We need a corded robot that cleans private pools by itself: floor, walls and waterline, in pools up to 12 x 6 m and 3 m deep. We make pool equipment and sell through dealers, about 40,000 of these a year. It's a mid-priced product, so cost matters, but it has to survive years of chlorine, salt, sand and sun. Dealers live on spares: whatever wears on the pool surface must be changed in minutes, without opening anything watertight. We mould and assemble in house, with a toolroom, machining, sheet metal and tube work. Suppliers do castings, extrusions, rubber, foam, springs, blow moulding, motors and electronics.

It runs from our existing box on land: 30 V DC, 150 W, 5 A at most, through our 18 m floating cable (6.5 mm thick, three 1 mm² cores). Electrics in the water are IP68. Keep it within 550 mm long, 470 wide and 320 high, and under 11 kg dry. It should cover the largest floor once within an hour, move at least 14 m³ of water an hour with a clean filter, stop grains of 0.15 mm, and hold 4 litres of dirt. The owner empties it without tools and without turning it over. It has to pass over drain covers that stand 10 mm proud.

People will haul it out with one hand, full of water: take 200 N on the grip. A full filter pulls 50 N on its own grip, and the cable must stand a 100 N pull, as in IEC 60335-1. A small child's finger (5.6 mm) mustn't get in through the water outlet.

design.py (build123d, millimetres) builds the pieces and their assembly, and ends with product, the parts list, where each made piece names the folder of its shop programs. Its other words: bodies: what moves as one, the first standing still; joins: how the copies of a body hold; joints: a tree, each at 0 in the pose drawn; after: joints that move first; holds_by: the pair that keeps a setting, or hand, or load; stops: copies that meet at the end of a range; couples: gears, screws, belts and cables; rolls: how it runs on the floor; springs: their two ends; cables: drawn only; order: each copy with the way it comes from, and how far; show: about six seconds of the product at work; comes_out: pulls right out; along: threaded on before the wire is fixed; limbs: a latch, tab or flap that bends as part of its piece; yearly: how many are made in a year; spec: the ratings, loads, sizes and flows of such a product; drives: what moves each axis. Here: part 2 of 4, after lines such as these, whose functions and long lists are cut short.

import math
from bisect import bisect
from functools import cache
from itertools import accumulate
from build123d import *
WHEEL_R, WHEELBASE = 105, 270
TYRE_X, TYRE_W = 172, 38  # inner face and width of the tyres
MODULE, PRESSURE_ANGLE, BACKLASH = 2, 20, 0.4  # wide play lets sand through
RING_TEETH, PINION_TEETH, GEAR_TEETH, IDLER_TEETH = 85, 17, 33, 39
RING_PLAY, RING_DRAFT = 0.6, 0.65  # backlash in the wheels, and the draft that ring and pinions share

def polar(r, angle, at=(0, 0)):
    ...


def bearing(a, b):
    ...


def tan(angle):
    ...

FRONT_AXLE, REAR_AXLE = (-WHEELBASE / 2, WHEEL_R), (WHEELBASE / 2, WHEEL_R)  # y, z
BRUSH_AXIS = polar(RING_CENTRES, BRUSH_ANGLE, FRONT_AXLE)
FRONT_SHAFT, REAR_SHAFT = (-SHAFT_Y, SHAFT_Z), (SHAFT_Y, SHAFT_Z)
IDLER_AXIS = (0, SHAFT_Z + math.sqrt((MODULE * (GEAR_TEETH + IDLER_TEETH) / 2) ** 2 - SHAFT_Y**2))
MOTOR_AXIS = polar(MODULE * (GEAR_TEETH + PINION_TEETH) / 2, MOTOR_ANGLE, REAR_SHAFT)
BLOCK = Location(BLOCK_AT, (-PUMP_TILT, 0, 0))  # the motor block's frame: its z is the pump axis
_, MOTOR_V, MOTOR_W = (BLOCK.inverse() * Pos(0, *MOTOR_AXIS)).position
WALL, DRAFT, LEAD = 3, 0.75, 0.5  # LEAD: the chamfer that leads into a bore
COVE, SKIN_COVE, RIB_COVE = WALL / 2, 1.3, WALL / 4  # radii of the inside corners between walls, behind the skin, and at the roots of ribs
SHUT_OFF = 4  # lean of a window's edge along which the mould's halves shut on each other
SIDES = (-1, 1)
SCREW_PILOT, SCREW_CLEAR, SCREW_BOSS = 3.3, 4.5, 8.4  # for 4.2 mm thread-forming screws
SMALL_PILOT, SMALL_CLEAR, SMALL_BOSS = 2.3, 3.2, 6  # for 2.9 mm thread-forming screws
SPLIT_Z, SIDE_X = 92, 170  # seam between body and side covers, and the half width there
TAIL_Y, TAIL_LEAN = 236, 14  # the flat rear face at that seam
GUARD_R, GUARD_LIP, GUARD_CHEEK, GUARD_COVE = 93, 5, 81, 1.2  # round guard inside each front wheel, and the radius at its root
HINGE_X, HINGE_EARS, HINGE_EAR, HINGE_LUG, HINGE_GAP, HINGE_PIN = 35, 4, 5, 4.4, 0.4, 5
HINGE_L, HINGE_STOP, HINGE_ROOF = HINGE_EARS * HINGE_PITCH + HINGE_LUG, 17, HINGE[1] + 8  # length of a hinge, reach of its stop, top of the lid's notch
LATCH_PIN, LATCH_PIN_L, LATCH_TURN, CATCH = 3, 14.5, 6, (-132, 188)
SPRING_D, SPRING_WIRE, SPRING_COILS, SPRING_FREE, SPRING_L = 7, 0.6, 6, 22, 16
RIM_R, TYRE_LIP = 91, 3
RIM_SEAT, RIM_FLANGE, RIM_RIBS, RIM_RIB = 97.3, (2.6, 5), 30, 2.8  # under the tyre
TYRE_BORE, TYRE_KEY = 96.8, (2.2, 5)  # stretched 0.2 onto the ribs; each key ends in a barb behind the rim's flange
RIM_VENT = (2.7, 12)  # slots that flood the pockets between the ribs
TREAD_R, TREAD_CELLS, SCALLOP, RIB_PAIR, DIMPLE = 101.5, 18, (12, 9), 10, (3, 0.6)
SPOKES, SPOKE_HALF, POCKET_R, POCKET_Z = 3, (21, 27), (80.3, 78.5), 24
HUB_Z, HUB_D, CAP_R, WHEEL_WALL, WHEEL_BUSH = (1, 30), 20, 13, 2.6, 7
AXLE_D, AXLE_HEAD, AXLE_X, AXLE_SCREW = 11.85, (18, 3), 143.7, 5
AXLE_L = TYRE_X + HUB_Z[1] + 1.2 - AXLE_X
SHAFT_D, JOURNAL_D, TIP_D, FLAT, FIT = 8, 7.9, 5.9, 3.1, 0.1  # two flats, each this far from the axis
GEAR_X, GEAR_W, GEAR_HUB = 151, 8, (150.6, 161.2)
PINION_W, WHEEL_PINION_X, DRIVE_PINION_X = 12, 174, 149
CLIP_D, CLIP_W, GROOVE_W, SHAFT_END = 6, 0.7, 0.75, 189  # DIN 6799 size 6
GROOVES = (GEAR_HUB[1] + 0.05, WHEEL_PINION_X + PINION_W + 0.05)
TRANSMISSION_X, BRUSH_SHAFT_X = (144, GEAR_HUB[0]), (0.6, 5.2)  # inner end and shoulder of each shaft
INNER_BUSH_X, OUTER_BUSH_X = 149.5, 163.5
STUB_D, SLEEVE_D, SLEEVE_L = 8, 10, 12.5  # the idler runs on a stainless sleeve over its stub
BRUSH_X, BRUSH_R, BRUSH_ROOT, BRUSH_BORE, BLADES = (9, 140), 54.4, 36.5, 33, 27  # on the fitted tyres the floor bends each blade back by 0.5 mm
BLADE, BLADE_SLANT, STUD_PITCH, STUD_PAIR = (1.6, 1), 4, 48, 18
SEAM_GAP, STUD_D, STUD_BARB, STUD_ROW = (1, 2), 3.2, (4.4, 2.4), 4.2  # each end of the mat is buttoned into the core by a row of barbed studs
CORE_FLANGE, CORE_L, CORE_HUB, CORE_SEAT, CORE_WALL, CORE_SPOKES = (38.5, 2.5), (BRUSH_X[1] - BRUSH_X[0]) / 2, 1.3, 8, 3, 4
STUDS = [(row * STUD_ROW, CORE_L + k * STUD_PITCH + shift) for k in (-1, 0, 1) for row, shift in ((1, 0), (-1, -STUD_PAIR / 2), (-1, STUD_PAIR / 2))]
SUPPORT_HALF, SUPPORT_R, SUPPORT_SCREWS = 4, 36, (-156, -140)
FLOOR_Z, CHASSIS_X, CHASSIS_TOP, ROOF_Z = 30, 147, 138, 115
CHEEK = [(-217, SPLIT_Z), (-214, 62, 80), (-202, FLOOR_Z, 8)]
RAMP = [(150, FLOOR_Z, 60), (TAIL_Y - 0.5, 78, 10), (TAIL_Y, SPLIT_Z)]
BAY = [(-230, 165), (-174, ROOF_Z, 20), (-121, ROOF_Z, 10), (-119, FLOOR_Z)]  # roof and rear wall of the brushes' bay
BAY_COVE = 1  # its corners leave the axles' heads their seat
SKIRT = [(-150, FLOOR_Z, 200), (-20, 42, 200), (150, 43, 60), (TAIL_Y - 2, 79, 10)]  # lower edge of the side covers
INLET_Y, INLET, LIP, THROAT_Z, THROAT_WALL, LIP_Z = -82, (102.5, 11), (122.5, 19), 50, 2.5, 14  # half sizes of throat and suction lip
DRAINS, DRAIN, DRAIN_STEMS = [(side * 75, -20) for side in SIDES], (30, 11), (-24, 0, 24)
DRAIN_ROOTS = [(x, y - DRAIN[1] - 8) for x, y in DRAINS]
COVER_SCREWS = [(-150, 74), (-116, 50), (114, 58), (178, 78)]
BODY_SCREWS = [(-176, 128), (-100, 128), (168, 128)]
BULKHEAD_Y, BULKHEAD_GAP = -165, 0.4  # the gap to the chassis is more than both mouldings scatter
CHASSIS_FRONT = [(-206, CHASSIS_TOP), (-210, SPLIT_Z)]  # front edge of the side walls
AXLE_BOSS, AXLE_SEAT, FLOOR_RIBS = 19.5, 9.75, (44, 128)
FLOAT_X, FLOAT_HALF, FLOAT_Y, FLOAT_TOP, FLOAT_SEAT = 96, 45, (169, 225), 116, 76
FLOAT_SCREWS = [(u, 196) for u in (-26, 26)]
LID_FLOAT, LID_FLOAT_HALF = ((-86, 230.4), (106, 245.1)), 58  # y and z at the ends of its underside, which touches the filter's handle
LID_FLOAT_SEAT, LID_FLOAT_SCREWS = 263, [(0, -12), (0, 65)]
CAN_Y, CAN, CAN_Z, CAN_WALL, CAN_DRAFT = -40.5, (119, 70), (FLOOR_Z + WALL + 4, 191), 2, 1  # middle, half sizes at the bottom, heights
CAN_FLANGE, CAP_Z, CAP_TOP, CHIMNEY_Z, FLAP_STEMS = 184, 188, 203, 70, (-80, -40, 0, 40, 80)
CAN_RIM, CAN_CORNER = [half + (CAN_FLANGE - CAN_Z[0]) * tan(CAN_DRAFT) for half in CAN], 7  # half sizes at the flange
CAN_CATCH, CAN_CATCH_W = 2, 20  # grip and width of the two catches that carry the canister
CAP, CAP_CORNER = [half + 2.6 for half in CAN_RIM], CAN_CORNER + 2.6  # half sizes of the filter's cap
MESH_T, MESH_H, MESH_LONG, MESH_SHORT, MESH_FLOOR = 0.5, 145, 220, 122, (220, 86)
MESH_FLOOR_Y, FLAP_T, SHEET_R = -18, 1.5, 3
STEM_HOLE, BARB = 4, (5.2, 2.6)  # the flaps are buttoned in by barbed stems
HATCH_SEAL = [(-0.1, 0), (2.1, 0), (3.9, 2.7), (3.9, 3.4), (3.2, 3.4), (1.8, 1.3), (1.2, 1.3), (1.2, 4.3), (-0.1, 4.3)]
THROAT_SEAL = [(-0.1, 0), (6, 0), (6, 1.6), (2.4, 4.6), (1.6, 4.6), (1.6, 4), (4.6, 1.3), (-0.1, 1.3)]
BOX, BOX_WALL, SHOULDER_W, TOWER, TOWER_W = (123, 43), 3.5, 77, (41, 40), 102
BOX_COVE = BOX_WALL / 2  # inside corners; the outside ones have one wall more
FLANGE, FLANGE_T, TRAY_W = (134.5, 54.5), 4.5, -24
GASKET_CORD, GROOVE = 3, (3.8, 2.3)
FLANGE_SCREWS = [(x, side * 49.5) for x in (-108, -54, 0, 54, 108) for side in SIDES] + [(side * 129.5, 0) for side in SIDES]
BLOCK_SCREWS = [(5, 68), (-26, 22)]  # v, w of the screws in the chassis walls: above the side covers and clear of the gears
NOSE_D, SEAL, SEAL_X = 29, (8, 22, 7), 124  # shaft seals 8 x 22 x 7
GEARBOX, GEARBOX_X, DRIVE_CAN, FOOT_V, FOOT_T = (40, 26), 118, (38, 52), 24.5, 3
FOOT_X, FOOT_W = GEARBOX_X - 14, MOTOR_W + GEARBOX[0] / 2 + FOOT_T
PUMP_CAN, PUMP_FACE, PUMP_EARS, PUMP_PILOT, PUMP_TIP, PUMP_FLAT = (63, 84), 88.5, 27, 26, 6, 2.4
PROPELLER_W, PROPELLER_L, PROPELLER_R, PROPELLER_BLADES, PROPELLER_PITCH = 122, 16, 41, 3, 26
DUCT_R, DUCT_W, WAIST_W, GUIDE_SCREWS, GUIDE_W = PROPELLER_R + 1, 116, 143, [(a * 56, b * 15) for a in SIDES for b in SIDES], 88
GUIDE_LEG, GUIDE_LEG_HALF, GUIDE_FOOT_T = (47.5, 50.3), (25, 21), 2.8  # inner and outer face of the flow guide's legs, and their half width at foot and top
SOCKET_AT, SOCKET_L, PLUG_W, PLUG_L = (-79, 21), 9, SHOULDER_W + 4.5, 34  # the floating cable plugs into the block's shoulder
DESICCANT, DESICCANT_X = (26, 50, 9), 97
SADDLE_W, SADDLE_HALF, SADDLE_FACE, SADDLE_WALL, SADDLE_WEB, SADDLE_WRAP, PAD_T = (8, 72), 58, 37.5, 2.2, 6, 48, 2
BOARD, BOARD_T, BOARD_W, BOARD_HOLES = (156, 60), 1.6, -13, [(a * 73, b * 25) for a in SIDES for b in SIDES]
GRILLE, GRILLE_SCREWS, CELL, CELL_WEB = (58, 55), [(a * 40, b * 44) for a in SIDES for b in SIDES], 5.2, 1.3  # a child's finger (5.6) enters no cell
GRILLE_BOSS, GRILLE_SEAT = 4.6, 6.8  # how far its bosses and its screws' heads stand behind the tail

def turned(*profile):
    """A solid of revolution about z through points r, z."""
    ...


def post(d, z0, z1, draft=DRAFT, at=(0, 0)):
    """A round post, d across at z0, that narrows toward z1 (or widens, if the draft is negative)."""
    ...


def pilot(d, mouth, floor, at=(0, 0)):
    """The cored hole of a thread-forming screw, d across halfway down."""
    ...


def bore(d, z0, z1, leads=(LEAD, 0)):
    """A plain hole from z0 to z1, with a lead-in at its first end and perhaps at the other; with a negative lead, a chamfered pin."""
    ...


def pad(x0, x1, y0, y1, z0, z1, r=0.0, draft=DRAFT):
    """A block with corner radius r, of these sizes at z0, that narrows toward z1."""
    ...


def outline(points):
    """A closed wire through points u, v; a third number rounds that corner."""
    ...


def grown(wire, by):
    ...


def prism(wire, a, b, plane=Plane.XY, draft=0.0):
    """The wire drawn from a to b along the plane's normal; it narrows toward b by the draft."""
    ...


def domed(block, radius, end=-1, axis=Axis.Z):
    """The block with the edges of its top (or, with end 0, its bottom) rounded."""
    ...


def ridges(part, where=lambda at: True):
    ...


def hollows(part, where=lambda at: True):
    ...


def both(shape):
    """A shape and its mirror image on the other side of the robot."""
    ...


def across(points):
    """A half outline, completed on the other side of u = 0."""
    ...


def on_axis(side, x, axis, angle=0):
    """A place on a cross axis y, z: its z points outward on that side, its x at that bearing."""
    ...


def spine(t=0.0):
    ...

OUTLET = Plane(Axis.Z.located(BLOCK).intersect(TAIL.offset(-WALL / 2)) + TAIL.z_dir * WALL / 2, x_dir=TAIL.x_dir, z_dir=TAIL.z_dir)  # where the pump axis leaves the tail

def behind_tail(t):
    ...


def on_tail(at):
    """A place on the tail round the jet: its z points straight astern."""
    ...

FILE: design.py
def pin_profile(d, length):
    r, head, high, c = d / 2, 0.75 * d, 0.3 * d, 0.1 * d
    return [(0, -high), (head - c, -high), (head, c - high), (head, 0), (r, 0), (r, length - c), (r - c, length), (0, length)]


def make_hinge_pin():
    with BuildPart() as pin:
        add(turned(*pin_profile(HINGE_PIN, HINGE_L)))
    return pin.part


def make_latch_pin():
    with BuildPart() as pin:
        add(turned(*pin_profile(LATCH_PIN, LATCH_PIN_L)))
    return pin.part


def make_latch_spring():
    with BuildPart() as spring:
        with BuildSketch():
            Circle(SPRING_D / 2)
            Circle(SPRING_D / 2 - SPRING_WIRE, mode=Mode.SUBTRACT)
        extrude(amount=SPRING_L)
    return spring.part


def honeycomb():
    pitch = CELL + CELL_WEB
    spots = [((i + j % 2 / 2) * pitch, j * pitch * math.sqrt(3) / 2) for i in range(-9, 9) for j in range(-9, 10)]
    return [(u, v) for u, v in spots if (abs(u) / (DUCT_R + 2)) ** 2.3 + (abs(v) / (DUCT_R + 5)) ** 2.3 < 1]


def grille_wells(d, floor, top, reach=GRILLE_SEAT + 1.2):
    """Round the grille's four screws, from a floor that is square to them up to that height; centred on them that far behind the tail."""
    drop = reach * math.sin(math.radians(TAIL_LEAN))
    return [post(d, 0, top, -1, (u, v - drop)) & (Location(OUTLET).inverse() * on_tail((u, v)) * post(20, floor, 20, 0)) for u, v in GRILLE_SCREWS]


def make_grille():
    a, b = GRILLE
    with BuildPart() as grille:
        add([pad(-a, a, -b, b, 0, 1.4, 16, 0), pad(-a, a, -b, b, 1.4, 10, 16, 8)])
        fillet(grille.edges().group_by(Axis.Z)[-1], 2.5)
        add(domed(pad(2.4 - a, a - 2.4, 2.4 - b, b - 2.4, 0, 7.4, 13.6, 8), 1.2), mode=Mode.SUBTRACT)
        add(grille_wells(10.6, GRILLE_BOSS, 8))
        add([*grille_wells(7, GRILLE_SEAT, 11), *grille_wells(SMALL_CLEAR + 0.3, 2, 9, (GRILLE_BOSS + GRILLE_SEAT) / 2)], mode=Mode.SUBTRACT)
        with BuildSketch(Plane.XY.offset(7)):
            with Locations(*honeycomb()):
                RegularPolygon(CELL / 2, 6, major_radius=False, rotation=30)
        extrude(amount=4, mode=Mode.SUBTRACT)
    return grille.part


def under_lid_float(lift=0.0):
    y, z = LID_FLOAT[0]
    return Location((0, y, z + lift), (bearing(*LID_FLOAT), 0, 0)) * pad(-200, 200, -200, 400, -100, 0, draft=0)


def make_lid_float():
    """Rights the robot under water, and keeps the filter, which floats, down on its seat."""
    (front, low), (rear, _) = LID_FLOAT
    with BuildPart() as block:
        add(pad(-LID_FLOAT_HALF, LID_FLOAT_HALF, front, rear, low - 3, 290, 14, 2))
        add(spine(WALL + 0.3), mode=Mode.INTERSECT)
        add(under_lid_float(), mode=Mode.SUBTRACT)
        add([post(SCREW_BOSS + 0.4, LID_FLOAT_SEAT, 290, -1, at) for at in LID_FLOAT_SCREWS], mode=Mode.SUBTRACT)
        add([post(14, LID_FLOAT_SEAT, low, -1, at) for at in LID_FLOAT_SCREWS], mode=Mode.SUBTRACT)
    return block.part


def under_ramp(lift=0.0):
    """All below the inner face of the chassis' rear ramp, raised by lift."""
    foot, top = ramp_inside(WALL)
    return Location((0, foot[0], foot[1] + lift), (bearing(foot, top), 0, 0)) * pad(-200, 200, -100, 200, -100, 0, draft=0)


def make_float():
    """Lies on the chassis' ramp, behind the motor block."""
    with BuildPart() as block:
        add(pad(-FLOAT_HALF, FLOAT_HALF, *FLOAT_Y, FLOOR_Z, FLOAT_TOP, 8, 1))
        fillet(block.edges().group_by(Axis.Z)[-1], 4)
        add(under_ramp(), mode=Mode.SUBTRACT)
        add([post(SCREW_BOSS + 0.4, FLOAT_SEAT, FLOOR_Z, -1, at) for at in FLOAT_SCREWS], mode=Mode.SUBTRACT)
        add([post(13, FLOAT_SEAT, FLOAT_TOP, -1, at) for at in FLOAT_SCREWS], mode=Mode.SUBTRACT)
    return block.part


# ---------------------------------------------------------------- gears, shafts and wheels
def teeth(count, tip=1.0, root=1.25, thinner=BACKLASH / 2):
    """Involute outline with a tooth on +x; tip and root in modules from the pitch circle."""
    pitch, angle = MODULE * count / 2, math.radians(PRESSURE_ANGLE)
    base, low, high = pitch * math.cos(angle), pitch - root * MODULE, pitch + tip * MODULE

    def half(r):
        roll = math.acos(min(base / r, 1))
        return math.degrees((math.pi * MODULE / 2 - thinner) / (2 * pitch) + math.tan(angle) - angle - math.tan(roll) + roll)

    start = max(low, base)
    radii, edges, step = (start, (start + high) / 2, high), [], 360 / count
    for k in range(count):
        rise, fall = ([polar(r, k * step + way * half(r)) for r in radii] for way in (-1, 1))
        feet = [polar(low, k * step + turn) for turn in (-half(low), half(low), step - half(low))]
        edges += [Edge.make_three_point_arc(*rise), Edge.make_line(rise[2], fall[2]), Edge.make_three_point_arc(*fall[::-1]), Edge.make_line(feet[1], feet[2])]
        if low < base - 0.01:
            edges += [Edge.make_line(feet[0], rise[0]), Edge.make_line(fall[0], feet[1])]
    return Wire(edges)


def flats(flat, z0, z1):
    """What two flats take off a shaft, toward +x and -x."""
    return both(pad(flat, SHAFT_D, -SHAFT_D, SHAFT_D, z0, z1, draft=0))


def shaft_bore(z0, z1, last=LEAD):
    """The bore with two flats, and a lead-in at each end."""
    with BuildPart() as hole:
        for z, more in ((z0, LEAD), (z0 + LEAD, 0), (z1 - last, 0), (z1, last)):
            with BuildSketch(Plane.XY.offset(z)):
                Circle((SHAFT_D + FIT) / 2 + more)
                Rectangle(2 * (FLAT + more) + FIT, 3 * SHAFT_D, mode=Mode.INTERSECT)
        loft(ruled=True)
    return hole.part


def drafted_teeth(count, z0, z1, draft, tip=1.0, root=1.25, thinner=BACKLASH / 2):
    """Teeth that have these sizes at z = 0 and narrow toward +z."""
    rings = [Pos(0, 0, z) * teeth(count, tip - less / MODULE, root + less / MODULE, thinner + 2 * less / math.cos(math.radians(PRESSURE_ANGLE))) for z in (z0, z1) for less in [z * tan(draft)]]
    return Solid.make_loft(rings, ruled=True) if draft else Solid.extrude(Face(rings[0]), (0, 0, z1 - z0))


def spur_gear(count, width, hub_d, hub, draft=0.0):
    """A moulded gear about z = 0 with its web in the middle; the teeth's ends are chamfered to slide into mesh."""
    rim, tip, end = MODULE * (count / 2 - 1.25) - 2.6, MODULE * (count / 2 + 1) + 0.3, width / 2
    with BuildPart() as gear:
        add(drafted_teeth(count, -end, end, draft))
        add([turned((tip - 2.8, way * end), (tip, way * (end - 1)), (tip, way * end)) for way in SIDES], mode=Mode.SUBTRACT)
        add([post(2 * rim, way * 1.3, way * width, -1) for way in SIDES], mode=Mode.SUBTRACT)
        add([post(hub_d, 0, end, 1) for end in hub])
        if rim > 20:
            add([Rot(0, 0, 30 + 60 * k) * pad(hub_d / 2 - 1, rim + 1, -0.8, 0.8, 0, way * (width / 2 - 1), draft=1) for k in range(6) for way in SIDES])
    return gear.part


def small_gear(draft):
    with BuildPart() as gear:
        add(spur_gear(PINION_TEETH, PINION_W, 13.5, (-PINION_W / 2, PINION_W / 2), draft))
        add(shaft_bore(-PINION_W / 2, PINION_W / 2), mode=Mode.SUBTRACT)
    return gear.part


def make_pinion():
    """Runs in a wheel's ring and has its draft, so that the flanks bear over their whole width. Its narrow end (+z) points outward."""
    return small_gear(RING_DRAFT)


def make_motor_pinion():
    return small_gear(0)


def make_intermediate_gear():
    hub = [x - GEAR_X - GEAR_W / 2 for x in GEAR_HUB]
    with BuildPart() as gear:
        add(spur_gear(GEAR_TEETH, GEAR_W, 14, hub))
        add(shaft_bore(*hub), mode=Mode.SUBTRACT)
    return gear.part


def make_idler():
    hub = (-GEAR_W / 2 - 0.3, GEAR_W / 2 + 0.3)
    with BuildPart() as idler:
        add(spur_gear(IDLER_TEETH, GEAR_W, 16, hub))
        add(bore(SLEEVE_D + 0.3, *hub, (0.3, 0.3)), mode=Mode.SUBTRACT)
    return idler.part


def shaft_profile(start, shoulder):
    """Radius and length along a cross shaft, from its inner end."""
    tip, bar, journal, clip = TIP_D / 2, SHAFT_D / 2, JOURNAL_D / 2, CLIP_D / 2
    points = [(tip - 0.5, start), (tip, start + 0.5), (tip, shoulder), (bar - 0.3, shoulder), (bar, shoulder + 0.3)]
    for x, before in zip(GROOVES, (bar, journal)):
        points += [(before, x), (clip, x), (clip, x + GROOVE_W), (journal, x + GROOVE_W)]
    return [(r, x - start) for r, x in [(0, start), *points, (journal, SHAFT_END - 0.6), (journal - 0.6, SHAFT_END), (0, SHAFT_END)]]


def shaft_flats(start, shoulder):
    return [(shoulder - start - 0.5, GROOVES[0] + GROOVE_W / 2 - start), (WHEEL_PINION_X - start, SHAFT_END + 1 - start)]


def cross_shaft(start, shoulder):
    with BuildPart() as shaft:
        add(turned(*shaft_profile(start, shoulder)))
        add([cut for span in shaft_flats(start, shoulder) for cut in flats(FLAT, *span)], mode=Mode.SUBTRACT)
    return shaft.part


def make_transmission_shaft():
    return cross_shaft(*TRANSMISSION_X)


def make_brush_shaft():
    return cross_shaft(*BRUSH_SHAFT_X)


def axle_profile():
    (head, high), r = AXLE_HEAD, AXLE_D / 2
    return [(0, -high), (head / 2 - 0.5, -high), (head / 2, 0.5 - high), (head / 2, 0), (r, 0), (r, AXLE_L - 0.7), (r - 0.7, AXLE_L), (0, AXLE_L)]


AXLE_THREAD, AXLE_DRILL = 12, 16  # depths of the M5 thread and of its drill


def make_axle():
    with BuildPart() as axle:
        add(turned(*axle_profile()))
        drill, depth = 2.1, AXLE_L - AXLE_DRILL
        add(turned((0, depth), (drill, depth + drill / tan(59)), (drill, AXLE_L - AXLE_THREAD), (AXLE_SCREW / 2, AXLE_L - AXLE_THREAD), (AXLE_SCREW / 2, AXLE_L), (0, AXLE_L)), mode=Mode.SUBTRACT)
    return axle.part


def spoke_pocket(t):
    """The hollow between two spokes, about +x."""
    rings = []
    for z, half, r in zip((TYRE_W + 1, POCKET_Z - t), SPOKE_HALF, POCKET_R):
        half, r, spread = half - t, r + t, 180 / SPOKES
        apex, corner = (half / math.sin(math.radians(spread)), 0), polar(r, spread - math.degrees(math.asin(half / r)))
        with BuildSketch() as pocket:
            with BuildLine():
                ThreePointArc((corner[0], -corner[1]), (r, 0), corner)
                Polyline(corner, apex, (corner[0], -corner[1]))
            make_face()
            fillet(pocket.vertices().sort_by(Axis.X)[0], 24 + t)
            fillet(pocket.vertices().sort_by(Axis.X)[-2:], 3 + t)
        rings.append(Pos(0, 0, z) * pocket.face().outer_wire())
    return Solid.make_loft(rings, ruled=True)


def revolved(points):
    """A solid of revolution about z; a third number rounds that corner."""
    return Solid.revolve(Plane.XZ * Face(outline(points)), 360, Axis.Z)


def spoke_flutes(t):
    """The lens-shaped groove along each spoke."""
    half, r = 31 + 3 * t, 5.5 + t
    flute = Solid.revolve(Face(Wire([Edge.make_three_point_arc((-half, 0), (0, r), (half, 0)), Edge.make_line((half, 0), (-half, 0))])), 360, Axis.X)
    return [Rot(0, 0, k * 360 / SPOKES) * Location((52, 0, 36.6), (0, 5, 0)) * (Rot(90, 0, 0) * flute) for k in range(SPOKES)]


def spoke_pockets(t):
    return [Rot(0, 0, (k + 0.5) * 360 / SPOKES) * spoke_pocket(t) for k in range(SPOKES)]


def wheel_room(t):
    """All behind the wheel's face, set in by t."""
    top, seat = TYRE_W - 0.3 - t, HUB_Z[1] - t
    dish = turned((0, -1), (RIM_R - 0.7 * t, -1), (RIM_R - 0.7 * t, top), (83 + 0.8 * t, top), (81 + 1.1 * t, 30.8 - 1.1 * t), (21 + 0.8 * t, 36 - 1.1 * t), (18.5 + t, seat), (0, seat))
    return dish - spoke_pockets(t) - spoke_flutes(t)


def make_wheel():
    (inner, outer), (near, far), seat = HUB_Z, RIM_FLANGE, WHEEL_BUSH - 1
    mesh, tips = WHEEL_PINION_X + PINION_W / 2 - TYRE_X, MODULE * (RING_TEETH / 2 - 0.8)
    face = [(RIM_R - 0.25, TYRE_W - 0.3, 2), (83, TYRE_W - 0.3, 2.5), (81, 31), (21, 36.2, 2), (18.5, outer, SKIN_COVE), (0, outer)]
    with BuildPart() as room:
        add(wheel_room(WHEEL_WALL))
        add(post(HUB_D, inner, TYRE_W, -DRAFT), mode=Mode.SUBTRACT)
        fillet(ridges(room.part, lambda at: at.Z > POCKET_Z and math.hypot(at.X, at.Y) < RIM_R / 3), SKIN_COVE)  # round the hub, and on from there round each pocket
        gaps = Pos(0, 0, mesh) * drafted_teeth(RING_TEETH, -1 - mesh, TYRE_W - 2 - mesh, RING_DRAFT, 1.35, 0.8, BACKLASH / 2 - RING_PLAY)
        add(gaps, mode=Mode.INTERSECT)  # leaves the ring gear inside the rim
        add(turned((tips - 1, -1), (tips + 3, -1), (tips + 3, 0), (tips - 1, 2)))  # leads the pinions into it
    with BuildPart() as wheel:
        add(revolved([(0, 0), (RIM_R + 0.25, 0), (RIM_R + 0.3, near, RIB_COVE), (RIM_SEAT, near), (RIM_SEAT, far), (RIM_R + 0.3, far, RIB_COVE), *face]))
        add([domed(pocket, SKIN_COVE, 0) for pocket in spoke_pockets(0)], mode=Mode.SUBTRACT)
        fillet([edge for edge in wheel.edges(Select.LAST) if edge.center().Z > POCKET_Z + 6 and math.hypot(edge.center().X, edge.center().Y) < 70], 3)
        add(spoke_flutes(0), mode=Mode.SUBTRACT)
        add(room.part, mode=Mode.SUBTRACT)
        add([bore(14, inner, inner + seat), bore(14, outer, outer - seat), post(13.4, inner, outer, 1)], mode=Mode.SUBTRACT)  # seats of the two bushes
        rib = pad(RIM_R - 1.5, RIM_SEAT - 0.1, -RIM_RIB / 2, RIM_RIB / 2, far, TYRE_W - TYRE_LIP, draft=0.8)
        add([Rot(0, 0, (k + 0.5) * 360 / RIM_RIBS) * rib for k in range(RIM_RIBS)])  # ribs that carry the tyre
        with BuildSketch(Plane.XY.offset(near - RIB_COVE)):
            with PolarLocations(RIM_R + 0.5 + RIM_VENT[0] / 2, RIM_RIBS):
                SlotOverall(RIM_VENT[1], RIM_VENT[0], rotation=90)
        extrude(amount=far - near + 2 * RIB_COVE, mode=Mode.SUBTRACT)
    return wheel.part


def make_tyre():
    middle, crown, fall, (near, far), top = TYRE_W / 2, 1.6, 3.3, RIM_FLANGE, TYRE_W - TYRE_LIP

    def tread(r):
        """All inside the crowned face of that radius."""
        edge = [Edge.make_three_point_arc((r - fall, 0), (r, middle), (r - fall, TYRE_W)), *Wire.make_polygon([(r - fall, TYRE_W), (TREAD_R - 3, TYRE_W), (TREAD_R - 3, 0), (r - fall, 0)], close=False).edges()]
        return Solid.revolve(Plane.XZ * Face(Wire(edge)), 360, Axis.Z)

    radial, step = Plane.YZ.offset(TREAD_R - 6), 360 / TREAD_CELLS
    with BuildPart() as bars:
        with BuildSketch(radial):
            with Locations((-RIB_PAIR / 2, middle), (RIB_PAIR / 2, middle)):
                SlotOverall(TYRE_W - 5, 3, rotation=90)
        extrude(amount=12)
        add(tread(WHEEL_R - 1.2), mode=Mode.INTERSECT)
    with BuildPart() as scallop:
        with BuildSketch(radial):
            with Locations((0, middle)):
                Ellipse(*SCALLOP)
            with Locations((0, 5.3), (0, TYRE_W - 5.3)):
                SlotOverall(5.6, 2.4, rotation=90)
        extrude(amount=12)
        add(tread(WHEEL_R - 1), mode=Mode.INTERSECT)
        add(Plane.YZ * post(5, TREAD_R, WHEEL_R - 0.05, 0, (0, middle)))
    dimple = Plane.YZ * post(DIMPLE[0], WHEEL_R + 0.2, WHEEL_R - DIMPLE[1], 35, (0, middle))
    with BuildPart() as tyre:
        with BuildSketch(Plane.XZ) as section:
            with BuildLine():
                ThreePointArc((TREAD_R - crown, 0), (TREAD_R, middle), (TREAD_R - crown, TYRE_W))
                Polyline((TREAD_R - crown, TYRE_W), (RIM_R, TYRE_W), (RIM_R, top), (TYRE_BORE, top), (TYRE_BORE, 0.8), (TYRE_BORE + 0.8, 0), (TREAD_R - crown, 0))
            make_face()
            fillet(section.vertices().group_by(Axis.X)[-1], 1.8)
        revolve(axis=Axis.Z)
        add(turned((TREAD_R - 1, middle - 4), (WHEEL_R - 1.8, middle - 4), (WHEEL_R - 1.8, middle - 1.6), (WHEEL_R, middle - 1.2), (WHEEL_R, middle + 1.2), (WHEEL_R - 1.8, middle + 1.6), (WHEEL_R - 1.8, middle + 4), (TREAD_R - 1, middle + 4)))
        tip, root = TYRE_BORE - TYRE_KEY[0], TYRE_BORE + 1
        key = outline([(root, 0), (tip + 1.2, 0), (tip, 1.2), (tip, near - FIT), (root - 0.5, near - FIT), (root - 0.5, far), (tip, far), (tip, top), (root, top)])
        keys = [prism(key, way * RIM_RIB / 2, way * (RIM_RIB / 2 + TYRE_KEY[1]), Plane.XZ) for way in SIDES]
        add([Rot(0, 0, (k + 0.5) * 360 / RIM_RIBS) * keys[k % 2] for k in range(RIM_RIBS)])  # the rim's ribs drive it by these keys
        add([Rot(0, 0, k * step) * scallop.part for k in range(TREAD_CELLS)])
        add([Rot(0, 0, (k + 0.5) * step) * bars.part for k in range(TREAD_CELLS)])
        add([Rot(0, 0, k * step) * dimple for k in range(TREAD_CELLS)], mode=Mode.SUBTRACT)
    return tyre.part


def make_hub_cap():
    with BuildPart() as cap:
        with BuildSketch(Plane.XZ):
            with BuildLine():
                Polyline((5.4, 5.6), (5.2, 2.5), (2.7, 2.5), (2.7, 0), (CAP_R, 0), (CAP_R, 1))
                RadiusArc((CAP_R, 1), (5.4, 5.6), -12)
            make_face()
            Polygon((7.4, 0), (11, 0), (10.6, 1.2), (7.7, 2.8), align=None, mode=Mode.SUBTRACT)
        revolve(axis=Axis.Z)
    return cap.part


# ---------------------------------------------------------------- brushes
def brush_stud():
    """Along z, which is the brush's radius: its barb lies inside the core, and its head on the mat."""
    r, inside, (barb, length) = STUD_D / 2, BRUSH_BORE - CORE_WALL - 0.6, STUD_BARB
    return turned((0, inside - length), (r - 0.6, inside - length), (barb / 2, inside - 0.5), (barb / 2, inside), (r, inside), (r, BRUSH_ROOT + 0.6), (r - 0.3, BRUSH_ROOT + 1.6), (0, BRUSH_ROOT + 1.6))


def make_brush():
    """A bladed mat, wrapped round its core and buttoned along the seam, so that it is changed in place."""
    length, (root, tip) = BRUSH_X[1] - BRUSH_X[0], BLADE
    with BuildPart() as brush:
        with BuildSketch():
            Circle(BRUSH_ROOT)
            with PolarLocations(0, BLADES):
                Polygon((BRUSH_BORE, -root / 2), (BRUSH_R + 1, -tip / 2), (BRUSH_R + 1, tip / 2), (BRUSH_BORE, root / 2), align=None)
            Circle(BRUSH_BORE, mode=Mode.SUBTRACT)
        extrude(amount=length)
        add(turned((0, 0), (BRUSH_ROOT + 2, 0), (BRUSH_R, BLADE_SLANT), (BRUSH_R, length - BLADE_SLANT), (BRUSH_ROOT + 2, length), (0, length)), mode=Mode.INTERSECT)
        add([Rot(0, 0, way * 180 / BLADES) * pad(BRUSH_ROOT - 1, BRUSH_ROOT + 0.8, -2.6, 2.6, 0, length, draft=0) for way in SIDES])  # the two hems
        add(pad(BRUSH_BORE - 2, BRUSH_ROOT + 2, *SEAM_GAP, 0, length, draft=0), mode=Mode.SUBTRACT)
        add([Plane.YZ * Pos(*at) * brush_stud() for at in STUDS])
    return brush.part


def make_brush_core():
    """Half of a brush's core: z = 0 is the brush's end, and the tube reaches into it toward +z. Its end is spoked, so that it floods."""
    (r, t), inner = CORE_FLANGE, BRUSH_BORE - CORE_WALL
    with BuildSketch() as windows:
        Circle(inner - 0.1)
        Circle(10, mode=Mode.SUBTRACT)
        with PolarLocations(inner / 2, CORE_SPOKES, start_angle=45):
            Rectangle(inner, 6, mode=Mode.SUBTRACT)
        fillet(windows.vertices(), 2)
    with BuildPart() as core:
        with BuildSketch():
            Circle(r)
            with PolarLocations(r, BLADES, start_angle=180 / BLADES):
                Rectangle(3.6, 3.4, mode=Mode.SUBTRACT)
            add(windows.sketch, mode=Mode.SUBTRACT)
        extrude(amount=-t)
        add(post(2 * BRUSH_BORE + 0.8, 0, CORE_L, 0.6) - post(2 * inner, 0, CORE_L, -0.6))
        add([post(15, 0, CORE_SEAT), post(14, 0, -t - CORE_HUB)])
        add([Rot(0, 0, 45 + 360 * k / CORE_SPOKES) * pad(6, BRUSH_BORE - 2, -0.9, 0.9, 0, CORE_SEAT - 3) for k in range(CORE_SPOKES)])
        add(shaft_bore(-t - CORE_HUB, CORE_SEAT, 2.2), mode=Mode.SUBTRACT)  # the wide funnel catches the shaft inside the brush
        add([Plane.YZ * post(STUD_D + FIT, inner - 2, r, 0, (way * y, z)) for y, z in STUDS if z <= CORE_L for way in SIDES], mode=Mode.SUBTRACT)  # the halves are alike
    return core.part


def make_brush_support():
    (y, z), half = BRUSH_AXIS, SUPPORT_HALF
    with BuildSketch() as side:
        with Locations((y, z)):
            Circle(SUPPORT_R)
        Polygon(polar(SUPPORT_R - 1, 115, (y, z)), polar(SUPPORT_R - 1, -50, (y, z)), (BAY[3][0] - 1.5, 60), (BAY[2][0] - 0.5, ROOF_Z - 11), (BAY[2][0] - 11, ROOF_Z), (-164, ROOF_Z), align=None)
    rim = side.face().outer_wire()
    with BuildPart() as support:
        for way in SIDES:
            with BuildSketch(Plane.YZ):
                add(Face(rim))
            extrude(amount=way * (half - 1))
            add(prism(rim.offset_2d(-2.6), way * 1.2, way * half, Plane.YZ), mode=Mode.SUBTRACT)
            add(on_axis(way, 0, BRUSH_AXIS) * post(14, 0, half))
        add([post(SCREW_BOSS, ROOF_Z, ROOF_Z - 13, 0, (0, v)) for v in SUPPORT_SCREWS])
        add([pilot(SCREW_PILOT, ROOF_Z, ROOF_Z - 11, (0, v)) for v in SUPPORT_SCREWS], mode=Mode.SUBTRACT)
        add([on_axis(side, 0, BRUSH_AXIS) * seat for side in SIDES for seat in (bore(8, half, 1), post(6.8, 0, 1, 0))], mode=Mode.SUBTRACT)  # seats of the two bushes
    return support.part


# ---------------------------------------------------------------- chassis
def block_point(x, v, w):
    return tuple((BLOCK * Pos(x, v, w)).position)


def wall_x(z):
    """Inner face of the chassis' side wall."""
    return CHASSIS_X - 4 + (z - FLOOR_Z) * tan(0.6)


def flank_x(z):
    return SIDE_X - (z - SPLIT_Z) * tan(DRAFT)


def chassis_side():
    top = [(TAIL_Y - WALL - 0.6, SPLIT_Z), (TAIL_Y - 18, CHASSIS_TOP), *CHASSIS_FRONT]
    return outline([*CHEEK, *RAMP, *top])


def ramp_inside(t):
    """Foot and top of the rear ramp behind a wall t thick, with their radii."""
    (y0, z0, r0), (y1, z1, r1), _ = RAMP
    return [(y0 - 0.27 * t, z0 + t, r0 - t), (y1 - t, z1 + 0.6 * t, r1 - t)]


def tub(t):
    """Side view of the inside of the tub, behind a wall t thick and open at the top."""
    bay = [(BAY[0][0] + 0.4 * t, BAY[0][1] + t), (BAY[1][0] + 0.4 * t, ROOF_Z + t, 20 - t), (BAY[2][0] + t, ROOF_Z + t, 10 + t), (BAY[3][0] + t, FLOOR_Z + t)]
    rear = [*ramp_inside(t), (TAIL_Y - t, SPLIT_Z + 1), (260, SPLIT_Z + 1), (260, 170), (BAY[0][0], 170)]
    return prism(outline(bay + rear), -200, 200, Plane.YZ)


def chassis_room():
    return tub(WALL) & prism(outline(across([(wall_x(z), z) for z in (FLOOR_Z, 180)])), -300, 300, Plane.XZ)

def brush_bay():
    side = outline([*BAY[:3], (BAY[3][0] + 0.3, FLOOR_Z - 10), (BAY[0][0], FLOOR_Z - 10)])
    front = outline(across([(AXLE_X + (WHEEL_R + AXLE_HEAD[0] / 2 - z) * tan(0.6), z) for z in (0, 180)]))
    return prism(side, -160, 160, Plane.YZ) & prism(front, -300, 300, Plane.XZ)


def inlet(half, z0, z1, more=0.0, draft=DRAFT):
    a, b = half[0] + more, half[1] + more
    return pad(-a, a, INLET_Y - b, INLET_Y + b, z0, z1, 4 + more, draft)


def nose_slot():
    (y, z), r = MOTOR_AXIS, NOSE_D / 2
    with BuildSketch() as slot:
        with BuildLine():
            ThreePointArc((y - r, z), (y, z - r), (y + r, z))
            Polyline((y + r, z), (y + r + 1, z + 40), (y - r - 1, z + 40), (y - r, z))
        make_face()
    return slot.face().outer_wire()


def wall_holes():
    """Place and diameter of each hole through a side wall."""
    return [(FRONT_AXLE, AXLE_D - 0.1), (REAR_AXLE, AXLE_D - 0.1), (FRONT_SHAFT, 8), (REAR_SHAFT, 8), (BRUSH_AXIS, SHAFT_D + 1), *[(block_point(0, *at)[1:], SCREW_CLEAR) for at in BLOCK_SCREWS]]


def chassis_bosses():
    """All that stands on the outside of the left wall."""
    x, idler_end = CHASSIS_X - 1, CHASSIS_X + SLEEVE_L - 0.1  # the washer clamps the sleeve
    gusset = prism(outline([(8, x), (21, x), (21, x + 2), (8, x + 17)]), -1, 1, Plane.XZ)
    with BuildPart() as bosses:
        for axle, angles in ((FRONT_AXLE, (80, 180, 280)), (REAR_AXLE, (55, 0, 270))):
            add(on_axis(1, 0, axle) * post(AXLE_BOSS, x, TYRE_X - 0.2))
            add([on_axis(1, 0, axle, angle) * (gusset & pad(0, 30, -1.1, 1.1, x, x + 20)) for angle in angles])
        add([on_axis(1, 0, at) * post(13, x, INNER_BUSH_X) for at in (FRONT_SHAFT, REAR_SHAFT)])
        add(on_axis(1, 0, IDLER_AXIS) * (post(15, x, GEAR_X - 0.5) - post(11.5, x, GEAR_X, -DRAFT)).fuse(bore(STUB_D, idler_end, x, (-LEAD, 0))))
        add(on_axis(1, 0, IDLER_AXIS) * pilot(SCREW_PILOT, idler_end, x + 1), mode=Mode.SUBTRACT)
        for at, end in [(at, SIDE_X - WALL) for at in COVER_SCREWS] + [(at, flank_x(at[1]) - WALL - 0.1) for at in BODY_SCREWS]:
            add(on_axis(1, 0, at) * (post(SCREW_BOSS, end, x, -DRAFT) - pilot(SCREW_PILOT, end, x + 2)))
    return bosses.part


def ramp_bosses():
    """What stands on the ramp: the floats' bosses."""
    spots = [((side * FLOAT_X + u, y), FLOAT_SEAT) for side in SIDES for u, y in FLOAT_SCREWS]
    foot, end = ramp_inside(WALL)
    with BuildPart() as bosses:
        add([post(SCREW_BOSS, top, FLOOR_Z, -DRAFT, at) for at, top in spots])
        add([pilot(SCREW_PILOT, top, foot[1] + (at[1] - foot[0]) * tan(bearing(foot, end)) - 1, at) for at, top in spots], mode=Mode.SUBTRACT)
        add(under_ramp(-1), mode=Mode.SUBTRACT)
    return bosses.part


def make_chassis():
    floor = FLOOR_Z + WALL
    with BuildPart() as chassis:
        with BuildSketch(Plane.YZ):
            add(Face(chassis_side()))
        extrude(amount=CHASSIS_X, both=True)
        add(chassis_room(), mode=Mode.SUBTRACT)
        fillet(hollows(chassis.part, lambda at: abs(at.X) < CHASSIS_X - 2), COVE)
        add(brush_bay(), mode=Mode.SUBTRACT)
        fillet(hollows(chassis.part, lambda at: abs(at.X) < CHASSIS_X - 2), BAY_COVE)
        add(prism(nose_slot(), -160, 160, Plane.YZ), mode=Mode.SUBTRACT)
        add([inlet(INLET, floor - 1, THROAT_Z, THROAT_WALL), inlet(LIP, FLOOR_Z + 1, LIP_Z, 2.2) - inlet(LIP, FLOOR_Z, LIP_Z, draft=-DRAFT)])
        add(inlet(INLET, FLOOR_Z - 1, THROAT_Z + 1), mode=Mode.SUBTRACT)
        add([pad(x - 1, x + 1, CAN_Y - 15, CAN_Y + CAN[1] - 5, floor - 1, CAN_Z[0]) for x in (-115, 0, 115)])  # the canister stands on these ribs
        add([pad(12 - CHASSIS_X, CHASSIS_X - 12, y - 1.1, y + 1.1, floor - 1, floor + 20) for y in FLOOR_RIBS])  # against the pump's suction
        fillet(hollows(chassis.part, lambda at: at.Z < floor - 1 or at.Z < floor + 1 and at.Y > INLET_Y + LIP[1]), RIB_COVE)  # the throat's root stays square for its seal
        for x, y in DRAINS:
            add([pad(x + way * 1.5, x + way * DRAIN[0], y - DRAIN[1], y + DRAIN[1], FLOOR_Z, floor, 3, 0) for way in SIDES], mode=Mode.SUBTRACT)
        add([post(STEM_HOLE, FLOOR_Z, floor, 0, (x + u, y)) for x, y in DRAIN_ROOTS for u in DRAIN_STEMS], mode=Mode.SUBTRACT)
        add(ramp_bosses())
        add([post(SCREW_CLEAR, ROOF_Z, ROOF_Z + WALL, 0, (0, y)) for y in SUPPORT_SCREWS], mode=Mode.SUBTRACT)
        add(both(chassis_bosses()))
        add([on_axis(side, 0, at) * post(d, CHASSIS_X - 5, TYRE_X, 0) for side in SIDES for at, d in wall_holes()], mode=Mode.SUBTRACT)
        add([on_axis(side, 0, at) * bore(d, x, x - 1) for side in SIDES for at, d, x in ((FRONT_SHAFT, 8, INNER_BUSH_X), (REAR_SHAFT, 8, INNER_BUSH_X), (BRUSH_AXIS, SHAFT_D + 1, CHASSIS_X))], mode=Mode.SUBTRACT)
    return chassis.part


@cache
def make_left_cover():
    """Closes the gear case and carries the outer bushes."""
    inner = SIDE_X - WALL
    edge = outline([(CHEEK[0][0], SPLIT_Z + 20), *CHEEK[1:], *SKIRT, (TAIL_Y - 1, SPLIT_Z + 20)])
    with BuildPart() as cover:
        add(prism(edge, inner, CHASSIS_X, Plane.YZ, DRAFT))
        add(domed(prism(grown(edge, -2.6), inner, CHASSIS_X, Plane.YZ, -DRAFT), COVE, axis=Axis.X), mode=Mode.SUBTRACT)
        with BuildSketch(Plane.YZ.offset(inner)):
            add(Face(grown(edge, 0.6)))
            with Locations(FRONT_AXLE):
                Circle(GUARD_R)
            with Locations((0, FLOOR_Z - 0.6 - 20)):
                Rectangle(600, 40, mode=Mode.SUBTRACT)
        extrude(amount=WALL)
        add(prism(outline([(SPLIT_Z, inner), (SPLIT_Z, SIDE_X + 1), (250, SIDE_X + 1), (250, CHASSIS_X - 1), (SPLIT_Z - 0.3, CHASSIS_X - 1)]), -300, 300, Plane((0, 0, 0), x_dir=(0, 0, 1), z_dir=(0, 1, 0))), mode=Mode.SUBTRACT)
        add(prism(outline([(BULKHEAD_Y + way, z) for way, z in ((-1, FLOOR_Z + 1), (1, FLOOR_Z + 1), (1, SPLIT_Z - 0.4), (-1, SPLIT_Z - 0.4))]), inner + 1, CHASSIS_X + 0.3, Plane.YZ, DRAFT))  # goes on from the bulkhead
        for y, z in (FRONT_AXLE, REAR_AXLE):  # tongues that close the body's notches
            tongue = outline(across([(AXLE_SEAT - 0.3 + (z - w) * tan(SHUT_OFF), w) for w in (SPLIT_Z - 1, z - 5.5)]))
            add(prism(Pos(y, 0) * tongue, inner, SIDE_X, Plane.YZ) - on_axis(1, 0, (y, z)) * post(2 * AXLE_SEAT, inner - 1, SIDE_X + 1, 0))
        for at in (FRONT_SHAFT, REAR_SHAFT, BRUSH_AXIS):
            add(on_axis(1, 0, at) * post(15.5, inner + 1, OUTER_BUSH_X))
            add(on_axis(1, 0, at) * bore(10, OUTER_BUSH_X, SIDE_X), mode=Mode.SUBTRACT)
        for at in (COVER_SCREWS[0], COVER_SCREWS[-1]):  # collars that locate it on two bosses
            add(on_axis(1, 0, at) * (post(SCREW_BOSS + 3.6, inner, inner - 2.5) - post(SCREW_BOSS + 0.1, inner, inner - 2.5, -4)))
        add([on_axis(1, 0, at) * post(SCREW_CLEAR, inner, SIDE_X, 0) for at in COVER_SCREWS], mode=Mode.SUBTRACT)
    return cover.part


def make_right_cover():
    with BuildPart() as cover:
        add(make_left_cover())
        mirror(about=Plane.YZ, mode=Mode.REPLACE)
    return cover.part


FLAP_Y = INLET_Y + INLET[1] - 1


def flap(width, y0, y1, stems, wall):
    """A rubber flap with a row of stems on y = 0, which reach down through a wall."""
    r, (barb, length) = (STEM_HOLE - FIT) / 2, BARB
    with BuildPart() as part:
        with BuildSketch():
            with Locations((0, (y0 + y1) / 2)):
                RectangleRounded(width, y1 - y0, SHEET_R)
        extrude(amount=FLAP_T)
        stem = turned((0, 0), (r, 0), (r, -wall), (barb / 2, -wall), (barb / 2, -wall - 0.5), (r - 0.7, -wall - length), (0, -wall - length))
        with Locations(*[(x, 0) for x in stems]):
            add(stem)
    return part.part


def make_drain_flap():
    return flap(2 * DRAIN[0] + 8, -5, 2 * DRAIN[1] + 12, DRAIN_STEMS, WALL)


def make_inlet_flap():
    return flap(2 * INLET[0] + 10, -2 * INLET[1] - 4.5, 5, FLAP_STEMS, CAN_WALL)


# ---------------------------------------------------------------- filter
def can(z0, z1, more=0.0):
    """The canister's outer body between two heights, grown by more."""
    a, b = (half + more + (z0 - CAN_Z[0]) * tan(CAN_DRAFT) for half in CAN)
    return pad(-a, a, CAN_Y - b, CAN_Y + b, z0, z1, CAN_CORNER + more, -CAN_DRAFT)


def can_wall(turn):
    """The inner face of a wall, at the foot of its mesh: z points inward and y up."""
    half = CAN[turn % 180 == 0] - CAN_WALL
    return Pos(0, CAN_Y, CAN_Z[0]) * Rot(0, 0, turn) * Pos(0, half, 0) * Rot(90 - CAN_DRAFT, 0, 0) * Pos(0, CAN_WALL + 0.5, 0)


def panes(width, height, columns, rows, z0, z1):
    """Windows with a land round them for a mesh of that size, which starts at y = 0."""
    a, b = (width - 5) / columns, (height - 5) / rows
    return [pad((i - columns / 2) * a + 1.5, (i + 1 - columns / 2) * a - 1.5, j * b + 4, (j + 1) * b + 1, z0, z1, 3, 0) for i in range(columns) for j in range(rows)]


def mesh_guides(width, y0, y1):
    """Two low ribs that locate a mesh for welding."""
    x = width / 2 + FIT
    return both(prism(outline([(x, y0), (x + 1.4, y0), (x + 1.2, y1), (x + 0.2, y1)]), -0.5, 2 * MESH_T))


def make_canister():
    low, top = CAN_Z
    with BuildPart() as canister:
        add([can(low, top), can(CAN_FLANGE - 2, CAN_FLANGE, 2.6)])
        add(can(low + CAN_WALL, top, -CAN_WALL), mode=Mode.SUBTRACT)
        add(inlet(INLET, low + 1, CHIMNEY_Z, 5))
        add(inlet(INLET, low, CHIMNEY_Z - CAN_WALL, 2.9), mode=Mode.SUBTRACT)
        add(pad(-INLET[0], INLET[0], INLET_Y - INLET[1] - 1, FLAP_Y - 4.5, CHIMNEY_Z - CAN_WALL, CHIMNEY_Z, 3, 0), mode=Mode.SUBTRACT)
        add([post(STEM_HOLE, CHIMNEY_Z - CAN_WALL, CHIMNEY_Z, 0, (x, FLAP_Y)) for x in FLAP_STEMS], mode=Mode.SUBTRACT)
        for turn in range(0, 360, 90):
            width, columns = (MESH_SHORT, 2) if turn % 180 else (MESH_LONG, 4)
            add([can_wall(turn) * pane for pane in panes(width, MESH_H, columns, 2, -CAN_WALL - 0.5, 0.5)], mode=Mode.SUBTRACT)
            add([can_wall(turn) * rib for rib in mesh_guides(width, -1, 12)])
        floor = Pos(0, MESH_FLOOR_Y - MESH_FLOOR[1] / 2, low + CAN_WALL)
        add([floor * pane for pane in panes(*MESH_FLOOR, 4, 1, -CAN_WALL, 0)], mode=Mode.SUBTRACT)
        add([floor * rib for rib in mesh_guides(MESH_FLOOR[0], 2, MESH_FLOOR[1] - 2)])
        x = CAN[0] + (top - low) * tan(CAN_DRAFT)
        barb = x + FIT + CAN_CATCH
        tab = [(x - CAN_WALL, top), (x, top), (x, CAP_TOP + 0.1), (barb, CAP_TOP + 0.1), (barb, CAP_TOP + 1), (x - 0.5, CAP_TOP + 7), (x - CAN_WALL + 0.4, CAP_TOP + 7)]
        add(both(prism(outline(tab), -CAN_Y - CAN_CATCH_W / 2, -CAN_Y + CAN_CATCH_W / 2, Plane.XZ)))  # catches that hold the support
        rib = [(CAN[0] - 0.5, low + 3), (CAN[0] + 1, low + 10), (CAP[0] - 0.3, CAN_FLANGE - 1), (CAN_RIM[0] - 0.5, CAN_FLANGE - 1)]
        add(both(prism(outline(rib), -CAN_Y - 1.1, -CAN_Y + 1.1, Plane.XZ)))  # keeps the rim from twisting under each catch
    return canister.part


def filter_cloth(width, height):
    with BuildPart() as cloth:
        with BuildSketch():
            with Locations((0, height / 2)):
                RectangleRounded(width, height, SHEET_R)
        extrude(amount=MESH_T)
    return cloth.part


def make_long_mesh():
    return filter_cloth(MESH_LONG, MESH_H)


def make_short_mesh():
    return filter_cloth(MESH_SHORT, MESH_H)


def make_floor_mesh():
    return filter_cloth(*MESH_FLOOR)


def cap_body(t):
    a, b = (half - t for half in CAP)
    crown = prism(outline([(CAN_Y - 90, CAP_TOP - t - 1), (CAN_Y - 11, CAP_TOP + 0.1 - t), (CAN_Y + 90, CAP_TOP - t - 1.3), (CAN_Y + 90, 170), (CAN_Y - 90, 170)]), -140, 140, Plane.YZ)
    return pad(-a, a, CAN_Y - b, CAN_Y + b, CAP_Z, CAP_TOP + 2, CAP_CORNER - t, 0.6) & crown


def handle_room(y0, y1, more=0.0):
    """The opening under the filter's handle, wider toward the rear."""
    rings = [Plane.XZ.offset(-y) * outline([(-52 - k, 196), (52 + k, 196), (48 + k, 229 + k, 9), (-48 - k, 229 + k, 9)]) for y in (y0, y1) for k in [(y - CAN_Y) * tan(DRAFT) + more]]
    return Solid.make_loft(rings, ruled=True)


def make_filter_support():
    x, slot = CAN[0] + (CAN_Z[1] - CAN_Z[0]) * tan(CAN_DRAFT), CAN_CATCH_W / 2 + 0.5
    with BuildPart() as support:
        add(prism(outline([(-56, 200), (56, 200), (52, 233, 13), (-52, 233, 13)]), 0, 100, Plane.XZ) & pad(-60, 60, CAN_Y - 11, CAN_Y + 11, 200, 240))
        add(handle_room(CAN_Y - 12, CAN_Y + 12), mode=Mode.SUBTRACT)
        add(cap_body(0))
        add(cap_body(2.2), mode=Mode.SUBTRACT)
        add(both(pad(x - CAN_WALL - CAN_CATCH - 0.2, x + FIT, CAN_Y - slot, CAN_Y + slot, CAP_TOP - 4, CAP_TOP + 1, draft=0)), mode=Mode.SUBTRACT)  # for the catches, and to let the air out
    return support.part


def round_wall(half, corner, section):
    """A section swept round a wall of these half sizes."""
    with BuildSketch() as wall:
        RectangleRounded(2 * half[0], 2 * half[1], corner)
    with BuildPart() as ring:
        with BuildSketch(Plane.XZ):
            Polygon(*[(half[0] + r, z) for r, z in section], align=None)
        sweep(path=wall.face().outer_wire())
    return ring.part


def make_hatch_seal():
    """Clamped between the canister's flange and its cap; the lip wipes the body's collar, so that the pump draws from the floor."""
    return round_wall(CAN_RIM, CAN_CORNER, HATCH_SEAL)


THROAT = [half + THROAT_WALL for half in INLET], 4 + THROAT_WALL


def make_throat_seal():
    """Lies round the chassis' throat and bears on the canister's floor, so that no sand passes beside the mesh."""
    return round_wall(*THROAT, THROAT_SEAL)


# ---------------------------------------------------------------- motor block
def box(half, z0, z1, r, more=0.0, draft=DRAFT):
    a, b = half[0] + more, half[1] + more
    return pad(-a, a, -b, b, z0, z1, r + more, draft)


def housing_room():
    return domed(box(BOX, 0, SHOULDER_W - BOX_WALL, 12, -BOX_WALL), BOX_COVE).fuse(domed(box(TOWER, SHOULDER_W - 7, TOWER_W - BOX_WALL, 14, -BOX_WALL), BOX_COVE))


PUMP_SCREWS = [(a * PUMP_EARS, b * PUMP_EARS) for a in SIDES for b in SIDES]
FOOT_SCREWS = [(side * FOOT_X, MOTOR_V + way * FOOT_V) for side in SIDES for way in SIDES]


def make_motor_housing():
    shoulder, roof, (_, seal_d, seal_w) = SHOULDER_W - BOX_WALL, TOWER_W - BOX_WALL, SEAL
    with BuildPart() as housing:
        add(domed(box(BOX, 0, SHOULDER_W, 12), BOX_COVE + BOX_WALL))
        for block in (box(FLANGE, 0, FLANGE_T, 18), domed(box(TOWER, SHOULDER_W - 7, TOWER_W, 14), BOX_COVE + BOX_WALL), post(NOSE_D, TOWER_W, TOWER_W + 1 + seal_w)):
            add(block)
            fillet(hollows(housing.part), BOX_COVE)
        for side in SIDES:
            add(on_axis(side, 0, (MOTOR_V, MOTOR_W)) * post(NOSE_D - 0.1, CHASSIS_X, BOX[0] - 2, -0.6))
            fillet(hollows(housing.part), BOX_COVE)
        for side in SIDES:
            for at in BLOCK_SCREWS:
                end = wall_x(block_point(0, *at)[2] - SCREW_BOSS / 2)
                add(on_axis(side, 0, at) * (post(SCREW_BOSS, end, BOX[0] - 2, -DRAFT) - pilot(SCREW_PILOT, end, BOX[0] + 1)))
        add([post(SCREW_BOSS, GUIDE_W, SHOULDER_W - 1, -DRAFT, at) for at in GUIDE_SCREWS])
        add(housing_room(), mode=Mode.SUBTRACT)
        add([post(SCREW_BOSS, PUMP_FACE, roof + 1, -DRAFT, at) for at in PUMP_SCREWS])
        add([post(SCREW_BOSS, FOOT_W, shoulder + 1, -DRAFT, at) for at in FOOT_SCREWS])
        add(post(PUMP_PILOT + 5, roof - 6, roof + 1, -DRAFT) - post(PUMP_PILOT + FIT, roof - 6, roof, 0))
        add([pilot(SCREW_PILOT, w, w + depth, at) for w, depth, spots in ((PUMP_FACE, 11, PUMP_SCREWS), (FOOT_W, 11, FOOT_SCREWS), (GUIDE_W, -11, GUIDE_SCREWS)) for at in spots], mode=Mode.SUBTRACT)
        top = TOWER_W + 1 + seal_w
        add(turned((0, roof), (5, roof), (5, TOWER_W + 0.6), (seal_d / 2, TOWER_W + 0.6), (seal_d / 2, top - 0.6), (seal_d / 2 + 0.3, top), (0, top)), mode=Mode.SUBTRACT)
        seat = turned((0, 117), (8.05, 117), (8.05, SEAL_X), (seal_d / 2, SEAL_X), (seal_d / 2, SEAL_X + seal_w + 0.3), (seal_d / 2 + 0.3, SEAL_X + seal_w + 1.3), (seal_d / 2 + 0.6, CHASSIS_X), (0, CHASSIS_X))
        add([on_axis(side, 0, (MOTOR_V, MOTOR_W)) * seat for side in SIDES], mode=Mode.SUBTRACT)
        add(box(BOX, 0, GROOVE[1], 12, GROOVE[0] / 2 + 0.3, 0) - box(BOX, 0, GROOVE[1], 12, 0.3 - GROOVE[0] / 2, 0), mode=Mode.SUBTRACT)
        add([post(SCREW_CLEAR, 0, FLANGE_T, 0, at) for at in FLANGE_SCREWS], mode=Mode.SUBTRACT)
        add(post(16.2, shoulder, SHOULDER_W, 0, SOCKET_AT), mode=Mode.SUBTRACT)  # for an M16 panel socket
    return housing.part


TRAY_FLOOR = TRAY_W + BOX_WALL


def tray_room():
    return domed(box(BOX, 3, TRAY_FLOOR, 12, -BOX_WALL - 2.3), BOX_COVE, 0)


def make_motor_cover():
    with BuildPart() as cover:
        add([box(FLANGE, 0, -FLANGE_T, 18), domed(box(BOX, 0, TRAY_W, 12, -2.3), BOX_COVE + BOX_WALL, 0)])
        fillet(hollows(cover.part), BOX_WALL / 3)
        add(box(BOX, 0, 2.5, 12, -BOX_WALL - 0.15, 4))  # spigot that centres it in the housing
        add(tray_room(), mode=Mode.SUBTRACT)
        add([post(SMALL_BOSS, BOARD_W, TRAY_FLOOR - 1, -DRAFT, at) for at in BOARD_HOLES])
        bag = [half / 2 for half in DESICCANT[:2]]
        add(Pos(DESICCANT_X, 0) * (box(bag, TRAY_FLOOR + 7, TRAY_FLOOR - 1, 3, 1.6, -DRAFT) - box(bag, TRAY_FLOOR + 7, TRAY_FLOOR - 1, 3, 0.02, 0.55)))  # the desiccant is tucked in here
        add([pilot(SMALL_PILOT, BOARD_W, BOARD_W - 8.6, at) for at in BOARD_HOLES], mode=Mode.SUBTRACT)
        add([post(SCREW_CLEAR, 0, -FLANGE_T, 0, at) for at in FLANGE_SCREWS], mode=Mode.SUBTRACT)
    return cover.part


def make_gasket():
    with BuildSketch() as groove:
        RectangleRounded(2 * BOX[0] + 0.6, 2 * BOX[1] + 0.6, 12.3)
    with BuildPart() as gasket:
        with BuildSketch(Plane.XZ):
            with Locations((BOX[0] + 0.3, 0)):
                Circle(GASKET_CORD / 2)
        sweep(path=groove.face().outer_wire())
    return gasket.part


def make_heat_saddle():
    """An extruded section: the shell on the motor's can, a web, and the plate along the housing's wall."""
    r, hanging = PUMP_CAN[0] / 2 + FIT, (Align.CENTER, Align.MAX)
    with BuildPart() as saddle:
        with BuildSketch():
            Circle(r + SADDLE_WALL)
            Polygon((0, 0), polar(2 * r, 90 - SADDLE_WRAP), polar(2 * r, 90 + SADDLE_WRAP), align=None, mode=Mode.INTERSECT)
            with Locations((0, SADDLE_FACE)):
                Rectangle(2 * SADDLE_HALF, SADDLE_WALL, align=hanging)
                Rectangle(SADDLE_WEB, SADDLE_FACE, align=hanging)
            Circle(r, mode=Mode.SUBTRACT)
        extrude(amount=SADDLE_W[1] - SADDLE_W[0])
    return saddle.part


BLADE_SPAN = 104


def blade_screw(low, high, r0, r1, span):
    """A piece of the propeller's face, thickened from low to high: a left-hand helix, so a positive turn throws the water outward."""
    rings = []
    for k in range(7):
        angle = span * (k / 6 - 0.5)
        z = PROPELLER_L / 2 - PROPELLER_PITCH * angle / 360
        rings.append(Rot(0, 0, angle) * Wire.make_polygon([(r0, 0, z + low), (r1, 0, z + low), (r1, 0, z + high), (r0, 0, z + high)]))
    return Solid.make_loft(rings)


def make_propeller():
    with BuildSketch() as plan:
        with BuildLine():
            ThreePointArc(polar(PROPELLER_R, -BLADE_SPAN / 2), (PROPELLER_R, 0), polar(PROPELLER_R, BLADE_SPAN / 2))
            Polyline(polar(PROPELLER_R, BLADE_SPAN / 2), (0, 0), polar(PROPELLER_R, -BLADE_SPAN / 2))
        make_face()
        fillet(plan.vertices().sort_by(Axis.Y)[-1], 13)
        fillet(plan.vertices().sort_by(Axis.Y)[0], 3)
    blade = blade_screw(-1.1, 1.1, 5.5, PROPELLER_R + 2, BLADE_SPAN + 4) & prism(plan.face().outer_wire(), -2, PROPELLER_L + 2)
    with BuildPart() as propeller:
        add(Rot(0, 0, 60) * turned((0, 0), (6.4, 0), (6.5, PROPELLER_L / 2), (6.4, PROPELLER_L), (0, PROPELLER_L)))
        add([Rot(0, 0, k * 360 / PROPELLER_BLADES) * blade for k in range(PROPELLER_BLADES)])
        add(post(PUMP_TIP + FIT, 0, PROPELLER_L, 0) - flats(PUMP_FLAT + FIT / 2, 0, PROPELLER_L)[0], mode=Mode.SUBTRACT)
        add(Solid.make_cone((PUMP_TIP + FIT) / 2 + 0.4, PUMP_FLAT - 0.2, 1.2), mode=Mode.SUBTRACT)  # lead-in
    return propeller.part


def guide_room():
    """The bell mouth and the bore round the propeller, and the space between the legs."""
    bell = turned((0, DUCT_W - 1), (DUCT_R + 5, DUCT_W - 1), (DUCT_R + 5, DUCT_W), (DUCT_R + 2, DUCT_W + 1.5), (DUCT_R + 0.3, DUCT_W + 6), (DUCT_R, WAIST_W), (0, WAIST_W))
    return bell.fuse(pad(-GUIDE_LEG[0], GUIDE_LEG[0], -70, 70, GUIDE_W, DUCT_W))


def make_flow_guide():
    """An open duct: hair is cleared from the propeller through it."""
    end, (foot, top) = 200, GUIDE_LEG_HALF
    taper = outline(across([(foot, GUIDE_W), (foot, GUIDE_W + GUIDE_FOOT_T), (top, DUCT_W + 2.6)]))
    with BuildPart() as guide:
        add(turned((0, DUCT_W), (DUCT_R + 8, DUCT_W), (DUCT_R + 8, DUCT_W + 2), (DUCT_R + 4.6, DUCT_W + 3.5), (DUCT_R + 3.5, DUCT_W + 7), (DUCT_R + 2.7, end), (0, end)))
        add(pad(-GUIDE_LEG[1], GUIDE_LEG[1], -30, 30, GUIDE_W, DUCT_W + 2.6) & prism(taper, -60, 60, Plane.YZ))
        with BuildSketch(Plane.XY.offset(GUIDE_W)):
            RectangleRounded(2 * GUIDE_SCREWS[-1][0] + 12, 2 * foot, 4)
            with Locations(*GUIDE_SCREWS):
                Circle(SCREW_CLEAR / 2, mode=Mode.SUBTRACT)
        extrude(amount=GUIDE_FOOT_T)
        add([guide_room(), post(2 * DUCT_R, WAIST_W, end, -1)], mode=Mode.SUBTRACT)
        add(BLOCK.inverse() * behind_tail(WALL + 0.2), mode=Mode.SUBTRACT)
    return guide.part
